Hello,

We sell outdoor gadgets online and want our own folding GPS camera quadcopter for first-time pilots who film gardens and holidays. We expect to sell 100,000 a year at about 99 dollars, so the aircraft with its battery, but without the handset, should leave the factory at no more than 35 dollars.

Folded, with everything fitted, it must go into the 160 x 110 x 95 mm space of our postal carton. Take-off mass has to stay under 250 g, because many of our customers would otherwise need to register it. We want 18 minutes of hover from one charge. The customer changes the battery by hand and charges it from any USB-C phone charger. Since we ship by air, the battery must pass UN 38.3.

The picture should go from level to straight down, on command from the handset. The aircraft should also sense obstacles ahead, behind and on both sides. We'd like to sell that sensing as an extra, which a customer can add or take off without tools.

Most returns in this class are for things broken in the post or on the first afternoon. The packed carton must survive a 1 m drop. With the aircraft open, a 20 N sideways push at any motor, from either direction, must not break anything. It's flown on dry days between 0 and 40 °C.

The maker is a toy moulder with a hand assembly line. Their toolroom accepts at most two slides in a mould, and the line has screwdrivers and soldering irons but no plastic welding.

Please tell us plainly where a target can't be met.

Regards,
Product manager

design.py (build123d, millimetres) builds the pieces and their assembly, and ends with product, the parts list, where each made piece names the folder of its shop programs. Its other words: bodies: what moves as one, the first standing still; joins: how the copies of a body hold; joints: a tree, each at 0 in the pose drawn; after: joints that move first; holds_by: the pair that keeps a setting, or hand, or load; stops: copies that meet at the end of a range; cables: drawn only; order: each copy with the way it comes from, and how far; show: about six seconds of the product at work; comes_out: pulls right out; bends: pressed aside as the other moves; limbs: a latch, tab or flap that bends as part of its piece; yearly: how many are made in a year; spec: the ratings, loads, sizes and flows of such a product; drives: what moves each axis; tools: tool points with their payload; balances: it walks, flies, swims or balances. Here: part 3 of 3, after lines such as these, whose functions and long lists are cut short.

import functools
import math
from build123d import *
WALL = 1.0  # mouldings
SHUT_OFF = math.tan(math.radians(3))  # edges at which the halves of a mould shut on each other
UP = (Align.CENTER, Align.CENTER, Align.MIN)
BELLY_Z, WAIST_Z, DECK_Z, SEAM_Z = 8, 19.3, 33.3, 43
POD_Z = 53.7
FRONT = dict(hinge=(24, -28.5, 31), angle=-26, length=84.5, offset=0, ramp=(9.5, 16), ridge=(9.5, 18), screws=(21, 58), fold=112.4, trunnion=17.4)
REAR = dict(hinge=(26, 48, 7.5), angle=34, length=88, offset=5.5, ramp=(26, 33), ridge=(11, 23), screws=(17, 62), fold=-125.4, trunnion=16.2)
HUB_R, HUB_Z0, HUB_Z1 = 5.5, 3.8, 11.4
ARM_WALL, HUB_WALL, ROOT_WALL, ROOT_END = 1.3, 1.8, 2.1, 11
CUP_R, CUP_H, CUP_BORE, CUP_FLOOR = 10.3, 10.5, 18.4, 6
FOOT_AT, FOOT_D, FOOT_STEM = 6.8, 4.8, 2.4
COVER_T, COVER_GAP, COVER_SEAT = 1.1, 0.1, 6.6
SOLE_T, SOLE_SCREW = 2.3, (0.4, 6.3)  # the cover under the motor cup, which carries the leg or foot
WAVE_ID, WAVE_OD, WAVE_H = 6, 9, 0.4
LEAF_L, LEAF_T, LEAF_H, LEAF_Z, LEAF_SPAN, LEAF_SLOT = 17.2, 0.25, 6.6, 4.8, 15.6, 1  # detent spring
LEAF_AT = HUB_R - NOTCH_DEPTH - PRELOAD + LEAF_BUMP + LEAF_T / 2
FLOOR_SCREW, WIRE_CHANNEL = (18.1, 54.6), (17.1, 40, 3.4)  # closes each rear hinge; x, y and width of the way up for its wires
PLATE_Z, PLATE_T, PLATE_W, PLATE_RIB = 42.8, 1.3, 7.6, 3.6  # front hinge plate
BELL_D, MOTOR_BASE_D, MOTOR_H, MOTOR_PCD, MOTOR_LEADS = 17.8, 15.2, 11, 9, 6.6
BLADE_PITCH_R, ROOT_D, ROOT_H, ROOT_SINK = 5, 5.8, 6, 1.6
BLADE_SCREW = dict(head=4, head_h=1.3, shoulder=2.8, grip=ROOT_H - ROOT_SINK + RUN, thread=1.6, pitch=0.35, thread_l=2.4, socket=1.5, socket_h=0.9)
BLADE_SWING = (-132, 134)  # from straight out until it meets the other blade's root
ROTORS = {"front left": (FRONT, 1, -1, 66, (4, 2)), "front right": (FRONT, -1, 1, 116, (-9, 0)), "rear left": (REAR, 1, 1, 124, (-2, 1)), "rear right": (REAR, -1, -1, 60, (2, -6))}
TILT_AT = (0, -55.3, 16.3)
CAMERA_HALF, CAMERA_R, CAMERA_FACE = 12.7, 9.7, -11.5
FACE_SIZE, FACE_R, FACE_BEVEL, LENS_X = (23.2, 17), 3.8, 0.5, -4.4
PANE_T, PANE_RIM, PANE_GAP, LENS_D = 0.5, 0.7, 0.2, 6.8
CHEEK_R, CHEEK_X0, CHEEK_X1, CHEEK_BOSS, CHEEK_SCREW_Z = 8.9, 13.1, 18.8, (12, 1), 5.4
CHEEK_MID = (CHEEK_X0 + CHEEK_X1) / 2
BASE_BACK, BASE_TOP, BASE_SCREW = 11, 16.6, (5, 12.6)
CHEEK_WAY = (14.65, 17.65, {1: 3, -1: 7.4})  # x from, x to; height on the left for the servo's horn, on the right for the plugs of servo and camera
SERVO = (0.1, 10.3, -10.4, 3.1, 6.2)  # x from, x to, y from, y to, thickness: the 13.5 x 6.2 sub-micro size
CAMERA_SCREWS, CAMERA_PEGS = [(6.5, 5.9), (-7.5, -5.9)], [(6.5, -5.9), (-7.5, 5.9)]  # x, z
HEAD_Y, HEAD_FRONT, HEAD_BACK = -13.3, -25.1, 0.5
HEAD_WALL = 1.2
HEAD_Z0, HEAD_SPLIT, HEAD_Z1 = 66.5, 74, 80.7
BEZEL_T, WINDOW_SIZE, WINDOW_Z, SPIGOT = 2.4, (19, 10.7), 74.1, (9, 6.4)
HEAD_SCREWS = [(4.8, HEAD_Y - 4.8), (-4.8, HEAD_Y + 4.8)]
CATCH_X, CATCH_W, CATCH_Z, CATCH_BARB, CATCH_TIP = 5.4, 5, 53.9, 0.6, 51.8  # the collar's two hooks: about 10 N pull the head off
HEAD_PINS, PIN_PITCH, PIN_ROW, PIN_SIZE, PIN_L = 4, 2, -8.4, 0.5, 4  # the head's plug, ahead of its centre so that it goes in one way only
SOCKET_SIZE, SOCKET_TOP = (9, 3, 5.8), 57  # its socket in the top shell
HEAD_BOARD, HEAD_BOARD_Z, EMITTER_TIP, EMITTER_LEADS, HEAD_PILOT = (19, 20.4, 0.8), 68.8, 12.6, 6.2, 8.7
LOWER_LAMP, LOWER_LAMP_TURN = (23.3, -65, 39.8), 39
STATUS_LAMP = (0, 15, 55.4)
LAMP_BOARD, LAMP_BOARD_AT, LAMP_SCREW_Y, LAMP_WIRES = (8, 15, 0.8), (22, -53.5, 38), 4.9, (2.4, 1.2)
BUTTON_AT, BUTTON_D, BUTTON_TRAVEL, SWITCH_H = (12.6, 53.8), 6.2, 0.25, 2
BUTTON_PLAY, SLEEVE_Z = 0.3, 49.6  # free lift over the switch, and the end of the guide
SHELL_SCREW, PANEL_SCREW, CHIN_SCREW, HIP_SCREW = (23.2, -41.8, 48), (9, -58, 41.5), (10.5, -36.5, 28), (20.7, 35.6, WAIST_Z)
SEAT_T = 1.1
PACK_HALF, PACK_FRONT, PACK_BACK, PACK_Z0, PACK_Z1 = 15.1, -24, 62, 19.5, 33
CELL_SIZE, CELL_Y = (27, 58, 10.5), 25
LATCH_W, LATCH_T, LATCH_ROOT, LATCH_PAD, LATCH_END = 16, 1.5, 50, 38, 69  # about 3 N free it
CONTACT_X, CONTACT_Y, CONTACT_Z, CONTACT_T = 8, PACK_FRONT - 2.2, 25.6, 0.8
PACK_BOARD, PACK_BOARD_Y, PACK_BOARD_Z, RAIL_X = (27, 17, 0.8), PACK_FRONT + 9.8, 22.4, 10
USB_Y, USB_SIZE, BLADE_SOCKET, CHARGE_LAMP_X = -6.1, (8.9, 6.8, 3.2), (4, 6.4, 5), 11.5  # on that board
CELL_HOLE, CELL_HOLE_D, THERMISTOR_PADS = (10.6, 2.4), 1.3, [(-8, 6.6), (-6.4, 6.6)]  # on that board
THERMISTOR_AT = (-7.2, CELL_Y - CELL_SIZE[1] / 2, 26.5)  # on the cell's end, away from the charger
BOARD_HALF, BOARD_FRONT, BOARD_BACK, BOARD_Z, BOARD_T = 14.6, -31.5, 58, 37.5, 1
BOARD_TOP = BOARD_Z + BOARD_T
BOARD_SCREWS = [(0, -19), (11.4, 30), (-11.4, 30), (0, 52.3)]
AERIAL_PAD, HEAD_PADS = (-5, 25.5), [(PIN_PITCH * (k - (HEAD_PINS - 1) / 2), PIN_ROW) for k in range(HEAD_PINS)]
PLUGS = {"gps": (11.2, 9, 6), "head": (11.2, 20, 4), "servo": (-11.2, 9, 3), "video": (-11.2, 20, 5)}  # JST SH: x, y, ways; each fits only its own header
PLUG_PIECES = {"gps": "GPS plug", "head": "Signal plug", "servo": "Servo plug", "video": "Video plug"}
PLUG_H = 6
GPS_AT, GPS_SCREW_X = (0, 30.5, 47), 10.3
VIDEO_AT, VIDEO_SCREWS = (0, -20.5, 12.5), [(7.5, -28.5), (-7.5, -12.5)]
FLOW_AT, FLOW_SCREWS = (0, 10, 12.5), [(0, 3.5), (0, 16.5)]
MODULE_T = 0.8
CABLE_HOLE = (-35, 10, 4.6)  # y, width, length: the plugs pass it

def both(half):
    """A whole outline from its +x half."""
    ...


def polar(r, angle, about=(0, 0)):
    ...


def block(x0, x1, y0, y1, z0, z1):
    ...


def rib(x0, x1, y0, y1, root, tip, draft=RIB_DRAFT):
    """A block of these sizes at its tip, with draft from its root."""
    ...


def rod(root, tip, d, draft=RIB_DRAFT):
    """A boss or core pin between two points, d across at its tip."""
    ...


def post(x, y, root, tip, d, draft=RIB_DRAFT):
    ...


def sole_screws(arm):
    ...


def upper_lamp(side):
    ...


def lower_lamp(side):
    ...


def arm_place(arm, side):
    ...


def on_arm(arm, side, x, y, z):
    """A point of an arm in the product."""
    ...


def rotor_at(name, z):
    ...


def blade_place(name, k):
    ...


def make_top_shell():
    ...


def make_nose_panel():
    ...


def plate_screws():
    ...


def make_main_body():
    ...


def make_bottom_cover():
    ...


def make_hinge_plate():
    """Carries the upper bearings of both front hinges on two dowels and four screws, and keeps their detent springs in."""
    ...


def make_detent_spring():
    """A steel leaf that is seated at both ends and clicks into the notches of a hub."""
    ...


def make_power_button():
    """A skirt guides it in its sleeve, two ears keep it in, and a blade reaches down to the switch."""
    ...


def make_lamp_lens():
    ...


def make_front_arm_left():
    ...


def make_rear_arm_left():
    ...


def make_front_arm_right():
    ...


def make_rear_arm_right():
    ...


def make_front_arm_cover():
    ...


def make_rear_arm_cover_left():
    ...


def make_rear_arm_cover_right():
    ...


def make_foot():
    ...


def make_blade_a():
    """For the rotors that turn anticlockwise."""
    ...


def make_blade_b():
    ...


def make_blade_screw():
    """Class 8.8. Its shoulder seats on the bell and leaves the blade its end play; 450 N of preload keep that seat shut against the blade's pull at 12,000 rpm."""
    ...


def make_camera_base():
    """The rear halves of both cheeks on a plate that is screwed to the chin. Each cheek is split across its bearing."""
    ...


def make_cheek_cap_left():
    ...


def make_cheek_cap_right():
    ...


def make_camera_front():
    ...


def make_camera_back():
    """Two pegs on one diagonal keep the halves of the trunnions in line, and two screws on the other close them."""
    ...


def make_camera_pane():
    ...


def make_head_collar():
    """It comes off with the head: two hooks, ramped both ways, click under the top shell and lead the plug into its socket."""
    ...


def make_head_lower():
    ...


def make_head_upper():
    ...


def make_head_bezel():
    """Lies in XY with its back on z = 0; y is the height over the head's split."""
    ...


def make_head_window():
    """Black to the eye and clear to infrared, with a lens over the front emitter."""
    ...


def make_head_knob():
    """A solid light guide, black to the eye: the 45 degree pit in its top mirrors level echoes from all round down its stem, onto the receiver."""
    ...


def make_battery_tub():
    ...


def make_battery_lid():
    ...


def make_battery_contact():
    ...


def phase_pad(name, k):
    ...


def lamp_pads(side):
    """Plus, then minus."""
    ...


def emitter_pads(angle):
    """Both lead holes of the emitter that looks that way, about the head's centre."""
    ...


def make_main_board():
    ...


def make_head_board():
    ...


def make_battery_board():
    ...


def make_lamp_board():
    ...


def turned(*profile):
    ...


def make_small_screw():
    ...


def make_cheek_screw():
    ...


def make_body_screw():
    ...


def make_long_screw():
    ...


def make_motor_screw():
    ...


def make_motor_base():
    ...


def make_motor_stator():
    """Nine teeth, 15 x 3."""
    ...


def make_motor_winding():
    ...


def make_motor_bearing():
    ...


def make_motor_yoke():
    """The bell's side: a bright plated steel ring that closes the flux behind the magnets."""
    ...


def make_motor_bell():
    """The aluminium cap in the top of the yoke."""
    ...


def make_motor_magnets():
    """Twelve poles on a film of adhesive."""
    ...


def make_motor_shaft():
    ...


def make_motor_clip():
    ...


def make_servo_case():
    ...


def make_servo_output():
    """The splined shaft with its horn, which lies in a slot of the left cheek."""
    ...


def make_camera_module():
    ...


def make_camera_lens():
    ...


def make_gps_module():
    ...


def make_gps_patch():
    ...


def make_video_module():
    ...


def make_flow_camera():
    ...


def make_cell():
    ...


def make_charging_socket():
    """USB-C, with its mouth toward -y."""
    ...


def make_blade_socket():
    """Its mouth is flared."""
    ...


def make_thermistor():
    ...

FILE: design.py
def make_emitter():
    """A 3 mm infrared diode that looks along x, its leads bent down through the head's board."""
    down = HEAD_BOARD_Z - HEAD_SPLIT - 0.6
    with BuildPart() as emitter:
        add([rod((EMITTER_TIP - 5.2, 0, 0), (EMITTER_TIP - 4.2, 0, 0), 3.8, 0), rod((EMITTER_TIP - 4.2, 0, 0), (EMITTER_TIP, 0, 0), 3, 0)])
        fillet(emitter.edges().group_by(Axis.X)[-1], 1.4)
        for _, y in emitter_pads(0):
            add([block(EMITTER_LEADS - 0.25, EMITTER_TIP - 5, y - 0.25, y + 0.25, -0.25, 0.25), post(EMITTER_LEADS, y, 0, down, 0.7, 0)])
    return emitter.part


def plug(ways):
    """A JST SH header with its keyed plug pushed in."""
    with BuildPart() as part:
        Box(2.9, ways + 2, 4.3, align=UP)
        Box(2, ways + 1, PLUG_H, align=UP)
        with Locations((0, 0, PLUG_H - 1)):
            Box(2.4, ways + 3, 1, align=UP)
    return part.part


def make_gps_plug():
    return plug(PLUGS["gps"][2])


def make_signal_plug():
    return plug(PLUGS["head"][2])


def make_servo_plug():
    return plug(PLUGS["servo"][2])


def make_video_plug():
    return plug(PLUGS["video"][2])


def make_head_plug():
    """A tall pin header, 2 mm pitch; its shoulder lies under the head's board."""
    foot, half = SOCKET_TOP + 0.3 - HEAD_BOARD_Z, PIN_SIZE / 2
    with BuildPart() as header:
        Box(HEAD_PINS * PIN_PITCH, PIN_PITCH, -foot, align=(Align.CENTER, Align.CENTER, Align.MAX))
        add([block(x - half, x + half, -half, half, foot - PIN_L, HEAD_BOARD[2] + 0.8) for x, _ in HEAD_PADS])
    return header.part


def make_head_socket():
    with BuildPart() as socket:
        Box(*SOCKET_SIZE, align=(Align.CENTER, Align.CENTER, Align.MAX))
        for x, _ in HEAD_PADS:
            add([block(x - PIN_SIZE / 2, x + PIN_SIZE / 2, -PIN_SIZE / 2, PIN_SIZE / 2, -PIN_L - 0.3, 0), rib(x - PIN_SIZE / 2, x + PIN_SIZE / 2, -PIN_SIZE / 2, PIN_SIZE / 2, 0, -0.6, 1)], mode=Mode.SUBTRACT)
    return socket.part


def make_wave_washer():
    return turned((WAVE_ID / 2, 0), (WAVE_OD / 2, 0), (WAVE_OD / 2, WAVE_H), (WAVE_ID / 2, WAVE_H))


def make_switch_body():
    with BuildPart() as switch:
        Box(2.8, 4.2, SWITCH_H - 0.5, align=UP)
        with Locations((0, 0, 1 - BUTTON_TRAVEL)):
            Cylinder(0.85, 2, align=UP, mode=Mode.SUBTRACT)
    return switch.part


def make_switch_plunger():
    return turned((0, 1), (0.8, 1), (0.8, SWITCH_H), (0, SWITCH_H))


# ---- Assembly

SIDES = (1, -1)
FLIP = Location((0, 0, 0), (180, 0, 0))  # a screw that is driven upward
AHEAD = Location((0, 0, 0), (90, 0, 0))  # what faces the nose
TILT = Location(TILT_AT)
PACK_BOARD_TOP = PACK_BOARD_Z + PACK_BOARD[2]


def at(x, y, z, turn=0):
    return Location((x, y, z), (0, 0, turn))


def heading(name):
    arm, side = ROTORS[name][:2]
    return arm["angle"] if side > 0 else 180 - arm["angle"]


def motor_place(name):
    return at(*rotor_at(name, CUP_FLOOR), heading(name))


def bell_place(name):
    return at(*rotor_at(name, CUP_FLOOR), ROTORS[name][3])


def hinge_at(name, z):
    arm, side = ROTORS[name][:2]
    return on_arm(arm, side, 0, 0, z)


def leaf_place(name):
    side, (x, y, z) = ROTORS[name][1], hinge_at(name, LEAF_Z)
    return at(x - side * LEAF_AT, y, z, 90 - 90 * side)


def under(screw, side):
    return at(side * screw[0], screw[1], screw[2] - SEAT_T) * FLIP


if __name__ == "__main__":
    small, body_screw, long_screw, lens, motor_screw = make_small_screw(), make_body_screw(), make_long_screw(), make_lamp_lens(), make_motor_screw()
    front_cover, foot, leaf, wave_washer = make_front_arm_cover(), make_foot(), make_detent_spring(), make_wave_washer()
    motor_base, stator, winding, bearing = make_motor_base(), make_motor_stator(), make_motor_winding(), make_motor_bearing()
    bell, yoke, magnets, shaft, clip = make_motor_bell(), make_motor_yoke(), make_motor_magnets(), make_motor_shaft(), make_motor_clip()
    blade_a, blade_b, blade_screw = make_blade_a(), make_blade_b(), make_blade_screw()
    contact, lamp_board, emitter, cheek_screw = make_battery_contact(), make_lamp_board(), make_emitter(), make_cheek_screw()
    blade_socket, (lamp_x, lamp_y, lamp_z) = make_blade_socket(), LAMP_BOARD_AT
    assembly = Compound(children=[
        Location() * make_main_body(),  # Main body-1
        Location() * make_top_shell(),  # Top shell-1
        Location() * make_nose_panel(),  # Nose panel-1
        Location() * make_bottom_cover(),  # Bottom cover-1
        *[under(screw, s) * body_screw for screw in (SHELL_SCREW, PANEL_SCREW, CHIN_SCREW) for s in SIDES],  # Body screw
        *[under(HIP_SCREW, s) * long_screw for s in SIDES],  # Hip screw
        at(0, FRONT["hinge"][1], PLATE_Z) * make_hinge_plate(),  # Hinge plate-1
        *[at(x, y, PLATE_Z + PLATE_T) * cheek_screw for x, y in plate_screws()],  # Plate screw
        *[at(x, y, WAIST_Z + WALL) * cheek_screw for x, y in both([FLOOR_SCREW])],  # Floor screw
        *[at(*hinge_at(n, HUB_Z1)) * wave_washer for n in ROTORS],  # Wave washer
        *[leaf_place(n) * leaf for n in ROTORS],  # Detent spring
        arm_place(FRONT, 1) * make_front_arm_left(),  # Front arm left-1
        arm_place(FRONT, -1) * make_front_arm_right(),  # Front arm right-1
        arm_place(REAR, 1) * make_rear_arm_left(),  # Rear arm left-1
        arm_place(REAR, -1) * make_rear_arm_right(),  # Rear arm right-1

        *[at(*hinge_at(n, 0), heading(n)) * front_cover for n in ("front left", "front right")],  # Front arm cover
        arm_place(REAR, 1) * make_rear_arm_cover_left(),  # Rear arm cover left-1
        arm_place(REAR, -1) * make_rear_arm_cover_right(),  # Rear arm cover right-1
        *[at(*on_arm(arm, s, x, arm["offset"], COVER_SEAT - SEAT_T)) * FLIP * small for arm, s, *_ in ROTORS.values() for x in arm["screws"]],  # Arm screw
        *[at(*on_arm(arm, s, x, y, SOLE_T - SEAT_T)) * FLIP * small for arm, s, *_ in ROTORS.values() for x, y in sole_screws(arm)],  # Sole screw
        *[at(*on_arm(REAR, s, REAR["length"] + FOOT_AT, REAR["offset"], 0)) * foot for s in SIDES],  # Foot
        *[motor_place(n) * motor_base for n in ROTORS],  # Motor base
        *[motor_place(n) * stator for n in ROTORS],  # Motor stator
        *[motor_place(n) * winding for n in ROTORS],  # Motor winding
        *[motor_place(n) * at(0, 0, z) * bearing for n in ROTORS for z in (0, 5.6)],  # Motor bearing
        *[bell_place(n) * bell for n in ROTORS],  # Motor bell
        *[bell_place(n) * yoke for n in ROTORS],  # Motor yoke
        *[bell_place(n) * magnets for n in ROTORS],  # Motor magnets
        *[bell_place(n) * shaft for n in ROTORS],  # Motor shaft
        *[bell_place(n) * clip for n in ROTORS],  # Motor clip
        *[motor_place(n) * at(*polar(MOTOR_PCD / 2, a), -ARM_WALL) * FLIP * motor_screw for n in ROTORS for a in (0, 120, 240)],  # Motor screw
        *[blade_place(n, k) * blade_a for n in ROTORS if ROTORS[n][2] > 0 for k in (0, 1)],  # Blade A
        *[blade_place(n, k) * blade_b for n in ROTORS if ROTORS[n][2] < 0 for k in (0, 1)],  # Blade B
        *[blade_place(n, k) * blade_screw for n in ROTORS for k in (0, 1)],  # Blade screw
        TILT * make_camera_base(),  # Camera base-1
        *[TILT * at(s * BASE_SCREW[0], BASE_BACK - WALL, BASE_SCREW[1]) * AHEAD * body_screw for s in SIDES],  # Base screw
        TILT * make_cheek_cap_left(),  # Cheek cap left-1
        TILT * make_cheek_cap_right(),  # Cheek cap right-1
        *[TILT * at(s * CHEEK_MID, -2, CHEEK_SCREW_Z) * AHEAD * cheek_screw for s in SIDES],  # Cheek screw
        TILT * make_camera_front(),  # Camera front-1
        TILT * make_camera_back(),  # Camera back-1
        *[TILT * at(x, SEAT_T, z) * AHEAD * FLIP * small for x, z in CAMERA_SCREWS],  # Camera screw
        TILT * at(0, CAMERA_FACE + PANE_T, 0) * AHEAD * make_camera_pane(),  # Camera pane-1
        TILT * make_camera_module(),  # Camera module-1
        TILT * at(LENS_X, CAMERA_FACE + 1, 0) * AHEAD * make_camera_lens(),  # Camera lens-1
        TILT * make_servo_case(),  # Servo case-1
        TILT * make_servo_output(),  # Servo output-1
        Location() * make_head_collar(),  # Head collar-1
        at(0, HEAD_Y + PIN_ROW, HEAD_BOARD_Z) * make_head_plug(),  # Head plug-1
        at(0, HEAD_Y + PIN_ROW, SOCKET_TOP) * make_head_socket(),  # Head socket-1
        Location() * make_head_lower(),  # Head lower-1
        Location() * make_head_upper(),  # Head upper-1
        *[at(x, y, HEAD_Z0 - WALL) * FLIP * long_screw for x, y in HEAD_SCREWS],  # Head screw
        at(0, HEAD_FRONT, HEAD_SPLIT) * AHEAD * make_head_bezel(),  # Head bezel-1
        at(0, HEAD_FRONT - BEZEL_T + HEAD_WALL, WINDOW_Z) * AHEAD * make_head_window(),  # Head window-1
        at(0, HEAD_Y, HEAD_Z1) * make_head_knob(),  # Head knob-1
        at(0, HEAD_Y, HEAD_BOARD_Z) * make_head_board(),  # Head board-1
        *[at(0, HEAD_Y, HEAD_SPLIT, a) * emitter for a in (0, 90, 180, 270)],  # Infrared emitter
        *[upper_lamp(s) * lens for s in SIDES],  # Upper lamp lens
        *[lower_lamp(s) * lens for s in SIDES],  # Lower lamp lens
        at(*STATUS_LAMP) * lens,  # Status lens-1
        *[at(s * lamp_x, lamp_y, lamp_z) * lamp_board for s in SIDES],  # Lamp board
        *[at(s * lamp_x, lamp_y + LAMP_SCREW_Y, lamp_z + LAMP_BOARD[2]) * small for s in SIDES],  # Lamp screw
        at(*BUTTON_AT, 0) * make_power_button(),  # Power button-1
        at(0, 0, BOARD_Z) * make_main_board(),  # Main board-1
        *[at(x, y, BOARD_TOP) * small for x, y in BOARD_SCREWS],  # Board screw
        at(*BUTTON_AT, BOARD_TOP) * make_switch_body(),  # Switch body-1
        at(*BUTTON_AT, BOARD_TOP) * make_switch_plunger(),  # Switch plunger-1
        at(*PLUGS["gps"][:2], BOARD_TOP) * make_gps_plug(),  # GPS plug-1
        at(*PLUGS["head"][:2], BOARD_TOP) * make_signal_plug(),  # Signal plug-1
        at(*PLUGS["servo"][:2], BOARD_TOP) * make_servo_plug(),  # Servo plug-1
        at(*PLUGS["video"][:2], BOARD_TOP) * make_video_plug(),  # Video plug-1
        *[at(s * CONTACT_X - CONTACT_T / 2, CONTACT_Y, BOARD_Z, 90) * AHEAD * contact for s in SIDES],  # Battery contact
        at(*GPS_AT) * make_gps_module(),  # GPS module-1
        at(*GPS_AT) * make_gps_patch(),  # GPS patch-1
        *[at(s * GPS_SCREW_X, *GPS_AT[1:]) * FLIP * small for s in SIDES],  # GPS screw
        at(*VIDEO_AT) * make_video_module(),  # Video module-1
        at(*FLOW_AT) * make_flow_camera(),  # Flow camera-1
        *[at(x, y, VIDEO_AT[2] + MODULE_T) * small for x, y in VIDEO_SCREWS + FLOW_SCREWS],  # Module screw
        Location() * make_battery_tub(),  # Battery tub-1
        Location() * make_battery_lid(),  # Battery lid-1
        at(0, CELL_Y, PACK_Z0 + WALL) * make_cell(),  # Cell-1
        at(*THERMISTOR_AT) * make_thermistor(),  # Thermistor-1
        at(0, PACK_BOARD_Y, PACK_BOARD_Z) * make_battery_board(),  # Battery board-1
        at(0, PACK_BOARD_Y + USB_Y, PACK_BOARD_TOP) * make_charging_socket(),  # Charging socket-1
        *[at(s * CONTACT_X, PACK_BOARD_Y - PACK_BOARD[1] / 2, PACK_BOARD_TOP) * blade_socket for s in SIDES],  # Blade socket
    ])


# ---- Product

def copies(name, *numbers):
    return [f"{name}-{n}" for n in numbers]


def run_of(name, count, k=1):
    """The k-th set of count copies."""
    return copies(name, *range((k - 1) * count + 1, k * count + 1))


NUMBER = {name: k for k, name in enumerate(ROTORS, 1)}
ARM = {name: "{} arm {}-1".format(*name.capitalize().split()) for name in ROTORS}
ARM_COVER = dict(zip(ROTORS, ["Front arm cover-1", "Front arm cover-2", "Rear arm cover left-1", "Rear arm cover right-1"]))
BLADES = {name: run_of("Blade A" if ROTORS[name][2] > 0 else "Blade B", 2, 1 if ROTORS[name][0] is FRONT else 2) for name in ROTORS}
FEET = {name: copies("Foot", k - 2) if k > 2 else [] for name, k in NUMBER.items()}
STATORS = {name: [f"Motor base-{k}", f"Motor stator-{k}", f"Motor winding-{k}", *run_of("Motor bearing", 2, k)] for name, k in NUMBER.items()}
BELLS = {name: [f"Motor {part}-{k}" for part in ("bell", "yoke", "magnets", "shaft", "clip")] for name, k in NUMBER.items()}
BOARD_PLUGS = [f"{piece}-1" for piece in PLUG_PIECES.values()]
UPWARD, DOWNWARD, NOSEWARD, TAILWARD = [0, 0, 1], [0, 0, -1], [0, -1, 0], [0, 1, 0]
LATCH_PRESS, CATCH_PRESS = 7, 4.4
HANDS = {"left": 1, "right": -1}


def folded(name, arm_too=True):
    """Joint values that lay a rotor's blades back along its arm, and the arm against the body."""
    arm, side, sense, angle, swings = ROTORS[name]
    splay = side * (10 if arm is FRONT else -5)
    values = {f"{name} rotor": sense * ((heading(name) + 90 - angle + 180) % 360 - 180), f"{name} blade 1": 90 + splay - swings[0], f"{name} blade 2": splay - 90 - swings[1]}
    return {**values, f"{name} fold": arm["fold"]} if arm_too else values


def limb_joints(name):
    arm, side, sense, _, swings = ROTORS[name]
    first = {**(folded(name.replace("front", "rear")) if arm is FRONT else {}), **folded(name, False)}
    low, high = sorted(sense * a for a in BLADE_SWING)
    return [{"name": f"{name} fold", "type": "hinge", "on": "fuselage", "moves": f"{name} arm", "at": hinge_at(name, HUB_Z0), "axis": [0, 0, side], "range": sorted([0, arm["fold"]]), "after": first, "lifted": True,
             "holds_by": [f"Detent spring-{NUMBER[name]}", ARM[name]]},
            {"name": f"{name} rotor", "type": "hinge", "on": f"{name} arm", "moves": f"{name} bell", "at": rotor_at(name, CUP_FLOOR), "axis": [0, 0, sense]},
            *({"name": f"{name} blade {k + 1}", "type": "hinge", "on": f"{name} bell", "moves": f"{name} blade {k + 1}", "at": tuple(blade_place(name, k).position), "axis": UPWARD,
               "range": [low - swings[k], high - swings[k]], "holds_by": "load"} for k in (0, 1))]


def limb_stops(name):
    front = ROTORS[name][0] is FRONT
    stops = [{"joint": f"{name} fold", "at": 0, "between": [ARM[name], "Main body-1" if front else "Bottom cover-1"]},
             {"joint": f"{name} fold", "at": ROTORS[name][0]["fold"], "between": [ARM[name], "Top shell-1" if front else "Bottom cover-1"]}]
    return stops + [{"joint": j["name"], "at": end, "between": BLADES[name]} for j in limb_joints(name)[2:] for end in j["range"]]


def put(what, way=None, travel=20):
    return {"put": what, "from": way, "travel": travel} if way else {"put": what}


def arm_steps(name):
    k = NUMBER[name]
    steps = [put([ARM[name]]), put(STATORS[name] + BELLS[name], UPWARD), put(run_of("Motor screw", 3, k), DOWNWARD), put([ARM_COVER[name]], DOWNWARD), put(run_of("Arm screw", 2, k) + run_of("Sole screw", 2, k), DOWNWARD),
             put([f"Wave washer-{k}"], UPWARD)]
    return {"group": f"{name} arm", "steps": steps + ([put(FEET[name], DOWNWARD)] if FEET[name] else [])}


def lead(d, finish, *corners):
    """A cable along straight runs between corners (body, point), bent round each on three diameters."""
    points, through = [Vector(p) for _, p in corners], []
    ways = [(b - a).normalized() for a, b in zip(points, points[1:])]
    for k, ((body, _), p) in enumerate(zip(corners, points)):
        before, after = ways[max(k - 1, 0)], ways[min(k, len(ways) - 1)]
        back = 3.1 * d * math.tan(math.radians(before.get_angle(after)) / 2)
        spots = [(p - before * back, before), (p + after * back, after)] if back > 0.05 else [(p, after)]
        through += [[body, [round(v, 2) for v in spot], [round(v, 3) for v in way]] for spot, way in spots]
    return {"d": d, "finish": finish, "through": through}


def phase_wire(name, k):
    """From the winding along the arm's channel, up through the hollow trunnion and on to the main board."""
    arm, side = ROTORS[name][:2]
    end, offset, row = arm["length"] - MOTOR_LEADS, arm["offset"], (k - 1) * 1.05
    lane, high = ((-2.15, 7.6), (2.15, 8.6), (2.15, 7.6))[k]
    u, v = polar(0.6, (-120, 0, 120)[k])
    inside = [(end, offset + row, 8.4), (end, offset + row, 2.6), (end - 6.5, offset + row, 2.6), (end - 14, offset + lane, high), (arm["screws"][0] - 3, offset + lane, high),
              (10, offset + row, 7.6), (u, v, 7.6), (u, v, arm["trunnion"] - 1)]
    hx, hy, hz = on_arm(arm, side, u, v, 0)
    x, y = phase_pad(name, k)
    if arm is FRONT:
        rest = [(hx, hy, hz + arm["trunnion"] + 2.6 + k), (x, y, 47 + k)]
    else:
        way, over = (side * WIRE_CHANNEL[0], WIRE_CHANNEL[1] + row), hz + arm["trunnion"] + 2.6
        rest = [(hx, hy, over), (*way, over), (*way, 41.6), (x, y, 41.6)]
    return lead(0.9, ("red rubber", "yellow rubber", "black rubber")[k], *((f"{name} arm", on_arm(arm, side, *p)) for p in inside), *(("fuselage", p) for p in (*rest, (x, y, BOARD_TOP))))


def fixed(*points):
    return [("fuselage", p) for p in points]


def in_camera(*points):
    return [("camera", Vector(TILT_AT) + Vector(p)) for p in points]


def to_plug(name, z, pin=None):
    x, y, ways = PLUGS[name]
    y += 0 if pin is None else math.copysign(1, x) * ((ways - 1) / 2 - pin)
    return (x, y, z), (x, y, BOARD_TOP + PLUG_H)


def servo_wire(k):
    """Through the right trunnion and cheek into the belly, up through the deck and over the hinge plate."""
    x, z, hole = -sum(CHEEK_WAY[:2]) / 2, TILT_AT[2] - 0.7, CABLE_HOLE[0]
    corners = [*in_camera((SERVO[0], 2, -0.7), (-3, 2, -0.7), (-11, 0, -0.7)),
               *fixed((x, TILT_AT[1], z), (x, -40, z), (x + 1, -31, 18.2), (-3, -31, 19), (-2.5, hole, 27), (-2.5, hole, 49.6), (-9.5, -27, 49.6))]
    beside = Vector(1, 1, 1) * 0.36 * (k - 1)
    return lead(0.5, ("red rubber", "brown rubber", "orange rubber")[k], *((body, Vector(p) + beside) for body, p in corners), *fixed(*to_plug("servo", 48, k)))


def head_wire(k):
    """From the head's socket, with a loop that lets the top shell lie beside the craft while it is plugged in."""
    x, y, z = HEAD_PADS[k][0], HEAD_Y + PIN_ROW, 47.2 + 0.6 * k
    points = (x, y, SOCKET_TOP - SOCKET_SIZE[2]), (x, y, z), (-1, 3, z), (3, 3, z), (3, -17, z), (7, -17, z), (7.5, 13, z + 3), *to_plug("head", z + 3, k)
    return lead(0.5, ("red rubber", "black rubber", "white rubber", "yellow rubber")[k], *fixed(*points))


def lamp_wire(side, k):
    x, y = side * LAMP_BOARD_AT[0] + (1 - 2 * k) * LAMP_WIRES[0], LAMP_BOARD_AT[1] + LAMP_WIRES[1]
    (px, py), lane = lamp_pads(side)[k], (k, 1 - k)[side < 0]
    return lead(0.6, ("red rubber", "black rubber")[k], *fixed((x, y, LAMP_BOARD_AT[2] + LAMP_BOARD[2]), (x, y, 41.6), (side * (15 - lane), -46, 41.6), (side * (13 - lane), -40, 41.6), (px, py, 41.6), (px, py, BOARD_TOP)))


def cell_lead(side):
    """AWG 20, long enough to be soldered from under the board while that stands clear of the cell."""
    x, y = side * CELL_HOLE[0], PACK_BOARD_Y + CELL_HOLE[1]
    return lead(1.8, "red rubber" if side > 0 else "black rubber", *(("battery", p) for p in ((x, CELL_Y - CELL_SIZE[1] / 2, 29.2), (x, y, 29.2), (x, y, PACK_BOARD_TOP))))


def thermistor_lead(side):
    (x, y, z), (u, v) = THERMISTOR_AT, THERMISTOR_PADS[side > 0]
    points = (x + side * 0.4, y - 1.2, z + 2.5), (u, y - 6, z + 2.5), (u, y - 6, z), (u, PACK_BOARD_Y + v, z - 1.5), (u, PACK_BOARD_Y + v, PACK_BOARD_TOP)
    return lead(0.3, "black rubber", *(("battery", p) for p in points))


GREY, DARK, BLACK = "#8d8f92 plastic", "#4b4c4f plastic", "#17181a plastic"
MOTOR = "brushless outrunner motor 1503, 4000 rpm/V, 3.7 V 4.5 A, N35SH magnets"
SERVO_NAME, CAMERA_NAME, GPS_NAME, SWITCH_NAME = "sub-micro servo 13.5 x 6.2, 2 g with its lead, 3.7 V, 0.015 N m", "camera module 720p 3.3 V 0.3 W", "GPS module with compass 2.8 V 0.1 W", "tact switch 3 x 4, 12 V 50 mA"


def made(name, material, finish, folder=None, **more):
    return {name: {"folder": folder or name.lower().replace(" ", "_"), "material": material, "finish": finish, **more}}


def bought(name, sold_as, finish, material, grams, **more):
    return {name: {"bought": sold_as, "finish": finish, "material": material, "grams": grams, **more}}


def tapped(spots, z0, z1):
    return [{"male": False, "d": 1.6, "pitch": 0.35, "from": [x, y, z0], "to": [x, y, z1]} for x, y in spots]


product = {
    "name": "Folding GPS camera quadcopter",
    "yearly": 100000,
    "pieces": {
        **{k: v for name in ("Main body", "Top shell", "Nose panel", "Bottom cover", "Hinge plate", "Front arm left", "Front arm right", "Rear arm left", "Rear arm right", "Front arm cover",
                             "Rear arm cover left", "Rear arm cover right", "Head lower", "Head upper") for k, v in made(name, "ABS", GREY).items()},
        **{k: v for name in ("Camera base", "Cheek cap left", "Cheek cap right", "Camera front", "Camera back") for k, v in made(name, "ABS", BLACK).items()},
        **made("Head collar", "ABS", DARK), **made("Head bezel", "ABS", "#b4b6b8 plastic"), **made("Power button", "ABS", "#b4b6b8 plastic"),
        **made("Battery tub", "ABS", DARK), **made("Battery lid", "ABS", DARK),
        **made("Head window", "PC", "#08080a plastic"), **made("Head knob", "PC", "#2c2c30 plastic"), **made("Camera pane", "PC", "#08080a plastic"),
        **made("Upper lamp lens", "PC", "#b5ec8c clear plastic", "lamp_lens"), **made("Lower lamp lens", "PC", "#8fbdf0 clear plastic", "lamp_lens"), **made("Status lens", "PC", "clear", "lamp_lens"),
        **made("Blade A", "PA6", "#66686b plastic"), **made("Blade B", "PA6", "#66686b plastic"),
        **made("Detent spring", "stainless spring steel 301", "stainless steel", flexible=True), **made("Foot", "TPE", "black rubber"),
        **made("Blade screw", "bolt steel 23MnB4", "blackened steel", threads=[{"male": True, "d": 1.6, "pitch": 0.35, "from": [0, 0, 0], "to": [0, 0, -BLADE_SCREW["thread_l"]]}]),
        **made("Battery contact", "brass C260", "gold"),
        **{k: v for name in ("Main board", "Head board", "Lamp board", "Battery board") for k, v in made(name, "FR4", "green").items()},
        **{f"{name} screw": {"bought": "TAPPING 1.4x4"} for name in ("Arm", "Sole", "Camera", "Lamp", "Board", "GPS", "Module")},
        **{f"{name} screw": {"bought": "TAPPING 1.7x5"} for name in ("Body", "Base")},
        **{f"{name} screw": {"bought": "TAPPING 1.4x6"} for name in ("Plate", "Floor")},
        **{f"{name} screw": {"bought": "TAPPING 1.7x8"} for name in ("Hip", "Head")},
        "Cheek screw": {"bought": "TAPPING 1.4x6", "finish": "blackened steel"}, "Motor screw": {"bought": "ISO7045 M1.6x3"},
        **bought("Motor base", MOTOR, "aluminium", "aluminium", 1, threads=tapped([polar(MOTOR_PCD / 2, a) for a in (0, 120, 240)], 0, 2.2)),
        **bought("Motor stator", MOTOR, "blackened steel", "steel", 1.7), **bought("Motor winding", MOTOR, "copper", "copper", 1.3), **bought("Motor bearing", MOTOR, "steel", "steel", 0.2),
        **bought("Motor bell", MOTOR, "#f0f0f2 aluminium", "aluminium", 0.95, threads=tapped(both([(BLADE_PITCH_R, 0)]), MOTOR_H, 8.2)),
        **bought("Motor yoke", MOTOR, "#f0f0f2 steel", "steel", 2.15),
        **bought("Motor magnets", MOTOR, "nickel", "steel", 0.8), **bought("Motor shaft", MOTOR, "steel", "steel", 0.3), **bought("Motor clip", MOTOR, "blackened steel", "steel", 0.03),
        **bought("Servo case", SERVO_NAME, "black plastic", "plastic", 1.8), **bought("Servo output", SERVO_NAME, "white plastic", "plastic", 0.2),
        **bought("Camera module", CAMERA_NAME, "#303034 plastic", "plastic", 0.9), **bought("Camera lens", CAMERA_NAME, "#33504a clear", "glass", 0.05),
        **bought("GPS module", GPS_NAME, "green", "FR4", 1.6), **bought("GPS patch", GPS_NAME, "#d9b9a0 plastic", "ceramic", 4),
        **bought("Switch body", SWITCH_NAME, "steel", "steel", 0.05), **bought("Switch plunger", SWITCH_NAME, "black plastic", "plastic", 0.01),
        **bought("Video module", "Wi-Fi video transmitter module 3.7 V 1 W", "green", "FR4", 2.5), **bought("Flow camera", "optical flow camera module 3.3 V 0.1 W", "green", "FR4", 1),
        **bought("Cell", "lithium-polymer pouch cell 102758, 3.7 V 1800 mAh 20C", "aluminium", "aluminium", 35),
        **bought("Charging socket", "USB-C receptacle, power only, 5 V 3 A", "steel", "steel", 0.6), **bought("Blade socket", "surface-mount socket for a 3.2 x 0.8 blade, 20 A", "gold", "brass", 0.4),
        **bought("Thermistor", "NTC thermistor bead 100k", "black plastic", "plastic", 0.02),
        **bought("Wave washer", "wave washer 6 x 9 x 0.12, 0.8 high when free, 13 N at 0.4", "stainless steel", "steel", 0.03),
        **bought("Head plug", "pin header connector, 4 ways, 2 mm pitch, 11.5 high, 1 A", "black plastic", "plastic", 0.3), **bought("Head socket", "wire socket connector with spring contacts, 4 ways, 2 mm pitch, 1 A", "black plastic", "plastic", 0.2),
        **bought("Infrared emitter", "infrared LED 3 mm 940 nm 1.3 V 50 mA", "#1c1c28 plastic", "plastic", 0.1),
        **bought("GPS plug", "JST SH header and plug, 6 ways, 1 A", "white plastic", "plastic", 0.15), **bought("Signal plug", "JST SH header and plug, 4 ways, 1 A", "white plastic", "plastic", 0.1),
        **bought("Servo plug", "JST SH header and plug, 3 ways, 1 A", "white plastic", "plastic", 0.08), **bought("Video plug", "JST SH header and plug, 5 ways, 1 A", "white plastic", "plastic", 0.12),
    },
    "bodies": {
        "fuselage": ["Main body-1"],
        **{f"{name} arm": [ARM[name], ARM_COVER[name], *FEET[name], *STATORS[name], *run_of("Motor screw", 3, k), *run_of("Arm screw", 2, k), *run_of("Sole screw", 2, k), f"Wave washer-{k}"] for name, k in NUMBER.items()},
        **{f"{name} bell": BELLS[name] + run_of("Blade screw", 2, k) for name, k in NUMBER.items()},
        **{f"{name} blade {k + 1}": [blade] for name in ROTORS for k, blade in enumerate(BLADES[name])},
        "camera": ["Camera front-1", "Camera back-1", "Camera pane-1", "Camera module-1", "Camera lens-1", "Servo case-1", *run_of("Camera screw", 2)],
        "battery": ["Battery tub-1", "Battery lid-1", "Cell-1", "Thermistor-1", "Battery board-1", "Charging socket-1", *run_of("Blade socket", 2)],
        "button": ["Power button-1", "Switch plunger-1"],
        "head": [*(f"Head {part}-1" for part in ("collar", "lower", "upper", "bezel", "window", "knob", "board", "plug")), *run_of("Head screw", 2), *run_of("Infrared emitter", 4)],
    },
    "joins": [
        *([foot, ARM_COVER[name], "snap"] for name in ROTORS for foot in FEET[name]),
        *([lens, "Nose panel-1", "glue"] for lens in run_of("Upper lamp lens", 2)), *([lens, "Main body-1", "glue"] for lens in run_of("Lower lamp lens", 2)),
        ["Status lens-1", "Top shell-1", "glue"], ["Head socket-1", "Top shell-1", "glue"], ["Camera pane-1", "Camera front-1", "glue"], ["Camera module-1", "Camera front-1", "glue"],
        # thread lock; the screws under the motors bear on ABS, and come with it as a dry patch
        *([screw, f"Motor {part}-{k}", "glue"] for k in NUMBER.values() for part, screws in (("bell", run_of("Blade screw", 2, k)), ("base", run_of("Motor screw", 3, k))) for screw in screws),
        ["Head bezel-1", "Head lower-1", "glue"], ["Head window-1", "Head bezel-1", "glue"], ["Head knob-1", "Head upper-1", "glue"],
        *([part, "Main board-1", "solder"] for part in ("Switch body-1", *BOARD_PLUGS, *run_of("Battery contact", 2))),
        *([part, "Head board-1", "solder"] for part in ("Head plug-1", *run_of("Infrared emitter", 4))),
        *([part, "Battery board-1", "solder"] for part in ("Charging socket-1", *run_of("Blade socket", 2))),
        ["Thermistor-1", "Cell-1", "glue"], ["Cell-1", "Battery tub-1", "glue"], ["Battery board-1", "Battery tub-1", "glue"], ["Battery lid-1", "Battery tub-1", "snap"],
    ],
    "joints": [
        *(joint for name in ROTORS for joint in limb_joints(name)),
        {"name": "camera tilt", "type": "hinge", "on": "fuselage", "moves": "camera", "at": TILT_AT, "axis": [1, 0, 0], "range": [0, 90]},
        {"name": "battery", "type": "slide", "on": "fuselage", "moves": "battery", "at": [0, PACK_BACK, CONTACT_Z], "axis": TAILWARD, "range": [0, 90], "comes_out": True, "after": {"latch": LATCH_PRESS},
         "holds_by": ["Battery lid-1", "Main body-1"]},
        {"name": "head", "type": "slide", "on": "fuselage", "moves": "head", "at": [0, HEAD_Y, SOCKET_TOP], "axis": UPWARD, "range": [0, 20], "comes_out": True,
         "after": {f"{hand} catch": CATCH_PRESS for hand in HANDS}, "holds_by": ["Head collar-1", "Top shell-1"]},
        {"name": "power button", "type": "slide", "on": "fuselage", "moves": "button", "at": [*BUTTON_AT, POD_Z], "axis": DOWNWARD, "range": [-BUTTON_PLAY, BUTTON_TRAVEL], "holds_by": ["Switch body-1", "Switch plunger-1"]},
    ],
    "limbs": [{"name": "latch", "of": "Battery lid-1", "box": [[-LATCH_W / 2 - 0.5, LATCH_ROOT, PACK_Z1 - 2], [LATCH_W / 2 + 0.5, LATCH_END + 1, PACK_Z1 + 2]],
               "at": [0, LATCH_ROOT, PACK_Z1 - WALL / 2], "axis": [-1, 0, 0], "range": [0, LATCH_PRESS]},
              *({"name": f"{hand} catch", "of": "Head collar-1", "box": [[s * CATCH_X - 2, HEAD_Y - CATCH_W / 2 - 0.3, CATCH_TIP - 1], [s * CATCH_X + 2, HEAD_Y + CATCH_W / 2 + 0.3, HEAD_Z0 - WALL - 0.1]],
                 "at": [s * (CATCH_X - 1.2), HEAD_Y, HEAD_Z0 - WALL - 0.1], "axis": [0, s, 0], "range": [0, CATCH_PRESS]} for hand, s in HANDS.items())],
    "stops": [
        *(stop for name in ROTORS for stop in limb_stops(name)),
        {"joint": "battery", "at": 0, "between": ["Battery tub-1", "Main body-1"]}, {"joint": "head", "at": 0, "between": ["Head collar-1", "Top shell-1"]},
        {"joint": "power button", "at": -BUTTON_PLAY, "between": ["Power button-1", "Top shell-1"]}, {"joint": "power button", "at": BUTTON_TRAVEL, "between": ["Switch plunger-1", "Switch body-1"]},
    ],
    "bends": [[f"Detent spring-{k}", ARM[name]] for name, k in NUMBER.items()],
    # 2.4 mN m an ampere: 2.5 A for good and 4.5 A at most. Hover takes 7,100 rpm and 2.1 A; full throttle gives 10,000 rpm, 3.8 A and twice the weight in thrust.
    "drives": [*({"joint": f"{name} rotor", "by": [f"Motor stator-{k}", f"Motor magnets-{k}"], "rated": 0.006, "peak": 0.011, "speed": 72000} for name, k in NUMBER.items()),
               {"joint": "camera tilt", "by": ["Servo case-1", "Servo output-1"], "rated": 0.008, "peak": 0.015, "speed": 60}],
    "tools": [{"on": "Camera front-1", "at": [LENS_X, TILT_AT[1] + CAMERA_FACE, TILT_AT[2]], "payload_kg": 0}],
    "balances": True,
    # VBAT, 3.7 V, 6 A in hover, 16 A at full throttle and 19 A at most: cell (36 A), battery board (cut-off at 27 to 36 A; a 1 A charger from USB-C), two contact blades, main board.
    # VSW: VBAT behind the main switch, which only the running flight controller closes. It feeds the four three-phase MOSFET bridges, each with its own controller,
    #   a shunt and an amplifier by which that holds it to 4.5 A, and three wires to its motor (sensorless, against a star of resistors: no encoder or brake).
    # From VSW, each through a resettable fuse: the servo (0.5 A, servo plug); the video module, which feeds and reads both cameras (0.75 A, video plug); the lamp boards (0.2 A, two wires each).
    # 2V8, 0.2 A, from a regulator that the power button switches on, and that still holds when the cell sags at full throttle: flight controller, inertial sensor, barometer, radio,
    #   motor controllers and their amplifiers, GPS (GPS plug) and head (a lead from the main board to the head's socket).
    # Stop: the handset's stop shuts off the bridges, the power button opens the main switch as well, and pulling the battery cuts everything.
    "cables": [
        *(phase_wire(name, k) for name in ROTORS for k in range(3)),
        *(lamp_wire(side, k) for side in SIDES for k in (0, 1)),
        *(wire(side) for wire in (cell_lead, thermistor_lead) for side in SIDES),
        lead(1.1, "black rubber", *in_camera((LENS_X, -2, 0.7), (LENS_X - 1.6, 0.6, 0.7), (-11, 0, 0.7)),
             *fixed((-CHEEK_MID, TILT_AT[1], TILT_AT[2] + 0.7), (-CHEEK_MID, -40, TILT_AT[2] + 0.7), (-CHEEK_MID, -2, 17.4), (-CHEEK_MID + 0.5, -2, 10.2), (-15, -14, 10.2), (-14.5, -22, 15), (-10, -22, 15))),  # with a service loop
        *(servo_wire(k) for k in range(3)),
        lead(1.2, "white rubber", *fixed((0, VIDEO_AT[1] - 11, 15), (0, CABLE_HOLE[0] - 0.5, 15), (0, CABLE_HOLE[0] - 0.5, 51), (-7.5, -27, 51.2), (-8.5, 2, 50.5), *to_plug("video", 50.5))),
        lead(1.2, "white rubber", *fixed((0, VIDEO_AT[1] + 11, 15), (0, -3, 15), (0, 2, 16), (0, FLOW_AT[1] - 3, 15.5))),
        lead(1.2, "white rubber", *fixed((0, GPS_AT[1] - 8.5, GPS_AT[2] - 1.5), (0, 19, GPS_AT[2] - 1.5), (-5, 14, 45), (-5, -16, 45), (5, -16, 45), (9, 0, 48.6), *to_plug("gps", 48.6))),  # with a service loop
        *(head_wire(k) for k in range(4)),
        lead(0.8, "grey rubber", *fixed((7.5, VIDEO_AT[1] + 7, 14.8), (13, -12, 14.8), (13, 0, 10.4), (13, 20, 10.4))),  # Wi-Fi aerial
        lead(0.8, "grey rubber", *fixed((*AERIAL_PAD, BOARD_TOP), (*AERIAL_PAD, 42.5), (-5, 52, 44))),  # control aerial
    ],
    # Motor and lamp wires are soldered to the main board before the top goes on. Camera and servo come with their plugs, which pass the right cheek.
    # Each rear arm goes into its long bearing, wires first, while the body lies on its back; the belly's stubs then find the hubs by their lead-ins.
    # The top comes down along the lean of its front seam.
    # Cell and thermistor are soldered to the battery board on the bench, and go into the tub with it.
    "order": [
        put(["Main body-1"]), put(run_of("Detent spring", 2), UPWARD),
        {"group": "board", "steps": [put(["Main board-1"]), put(["Switch body-1", "Switch plunger-1"], UPWARD), put(BOARD_PLUGS, UPWARD), put(run_of("Battery contact", 2), DOWNWARD)]},
        put(["@board"], UPWARD, 30), put(run_of("Board screw", 4), UPWARD),
        put(run_of("Lamp board", 2), UPWARD), put(run_of("Lamp screw", 2), UPWARD),
        *(arm_steps(name) for name in ROTORS),
        put(["@front left arm"], UPWARD), put(["@front right arm"], UPWARD),
        put(["Hinge plate-1"], UPWARD), put(run_of("Plate screw", 4), UPWARD),
        *(put([f"Lower lamp lens-{k}"], [*polar(1, s * LOWER_LAMP_TURN - 90), 0]) for k, s in enumerate(SIDES, 1)),
        put(["Nose panel-1"], UPWARD), put(run_of("Body screw", 2, 2), DOWNWARD), put(run_of("Upper lamp lens", 2), UPWARD),
        put(["Camera base-1"], NOSEWARD, 35), put(run_of("Base screw", 2), NOSEWARD, 35),
        {"group": "camera", "steps": [put(["Camera front-1"]), put(["Camera module-1", "Camera lens-1"], TAILWARD), put(["Servo case-1", "Servo output-1"], TAILWARD), put(["Camera back-1"], TAILWARD),
                                      put(run_of("Camera screw", 2), TAILWARD), put(["Camera pane-1"], NOSEWARD)]},
        put(["@camera"], NOSEWARD, 35), put(["Cheek cap left-1", "Cheek cap right-1"], NOSEWARD), put(run_of("Cheek screw", 2), NOSEWARD),
        put(["@rear left arm"], DOWNWARD), put(["@rear right arm"], DOWNWARD),
        {"group": "belly", "steps": [put(["Bottom cover-1"]), put(["Video module-1", "Flow camera-1"], UPWARD), put(run_of("Module screw", 4), UPWARD), put(run_of("Detent spring", 2, 2), UPWARD)]},
        put(["@belly"], DOWNWARD, 30), put(run_of("Body screw", 2, 3), DOWNWARD, 30), put(run_of("Floor screw", 2), UPWARD, 30),
        {"group": "top", "steps": [put(["Top shell-1"]), put(["Status lens-1", "Head socket-1"], UPWARD),
                                   put(["GPS module-1", "GPS patch-1"], DOWNWARD, 45), put(run_of("GPS screw", 2), DOWNWARD, 45), put(["Power button-1"], DOWNWARD, 45)]},
        put(["@top"], [0, SHUT_OFF, 1], 45), put([*run_of("Body screw", 2), *run_of("Hip screw", 2)], DOWNWARD, 30),
        put(run_of("Blade A", 4) + run_of("Blade B", 4), UPWARD), put(run_of("Blade screw", 8), UPWARD),
        {"group": "sensor board", "steps": [put(["Head board-1"]), put(run_of("Infrared emitter", 4), UPWARD), put(["Head plug-1"], DOWNWARD)]},
        {"group": "head top", "steps": [put(["Head upper-1"]), put(["Head knob-1"], UPWARD)]},
        {"group": "head", "steps": [put(["Head collar-1"]), put(["Head lower-1"], UPWARD), put(["@sensor board"], UPWARD, 30), put(["@head top"], UPWARD), put(run_of("Head screw", 2), DOWNWARD),
                                    put(["Head bezel-1"], NOSEWARD), put(["Head window-1"], NOSEWARD)]},
        put(["@head"], UPWARD),
        {"group": "charger", "steps": [put(["Battery board-1"]), put(["Charging socket-1", *run_of("Blade socket", 2)], UPWARD)]},
        {"group": "cell", "steps": [put(["Cell-1"]), put(["Thermistor-1"], NOSEWARD)]},
        {"group": "pack", "steps": [put(["Battery tub-1"]), {"put": ["@charger", "@cell"], "path": [[0, 1.5, 0], [0, 0, 15]]}, put(["Battery lid-1"], UPWARD)]},
        put(["@pack"], TAILWARD, 95),
    ],
    "show": [
        {"move": {k: v for name in ROTORS for k, v in folded(name, False).items()}, "seconds": 0.8},
        {"move": {f"rear {hand} fold": REAR["fold"] for hand in ("left", "right")}, "seconds": 0.7},
        {"move": {f"front {hand} fold": FRONT["fold"] for hand in ("left", "right")}, "seconds": 0.7},
        {"move": {f"front {hand} fold": 0 for hand in ("left", "right")}, "seconds": 0.7},
        {"move": {f"rear {hand} fold": 0 for hand in ("left", "right")}, "seconds": 0.7},
        {"move": {k: 0 for name in ROTORS for k in folded(name, False)}, "seconds": 0.6},
        {"move": {"power button": BUTTON_TRAVEL}, "seconds": 0.2}, {"move": {"power button": 0}, "light": True, "seconds": 0.2},
        {"move": {**{f"{name} rotor": 1440 for name in ROTORS}, "camera tilt": 90}, "seconds": 1.6, "steady": True},
        {"move": {**{f"{name} rotor": 2880 for name in ROTORS}, "camera tilt": 0}, "seconds": 1.6, "steady": True},
    ],
    "spec": {"grams": 178, "volts": 3.7, "watts": 22, "run_hours": 0.3},
}
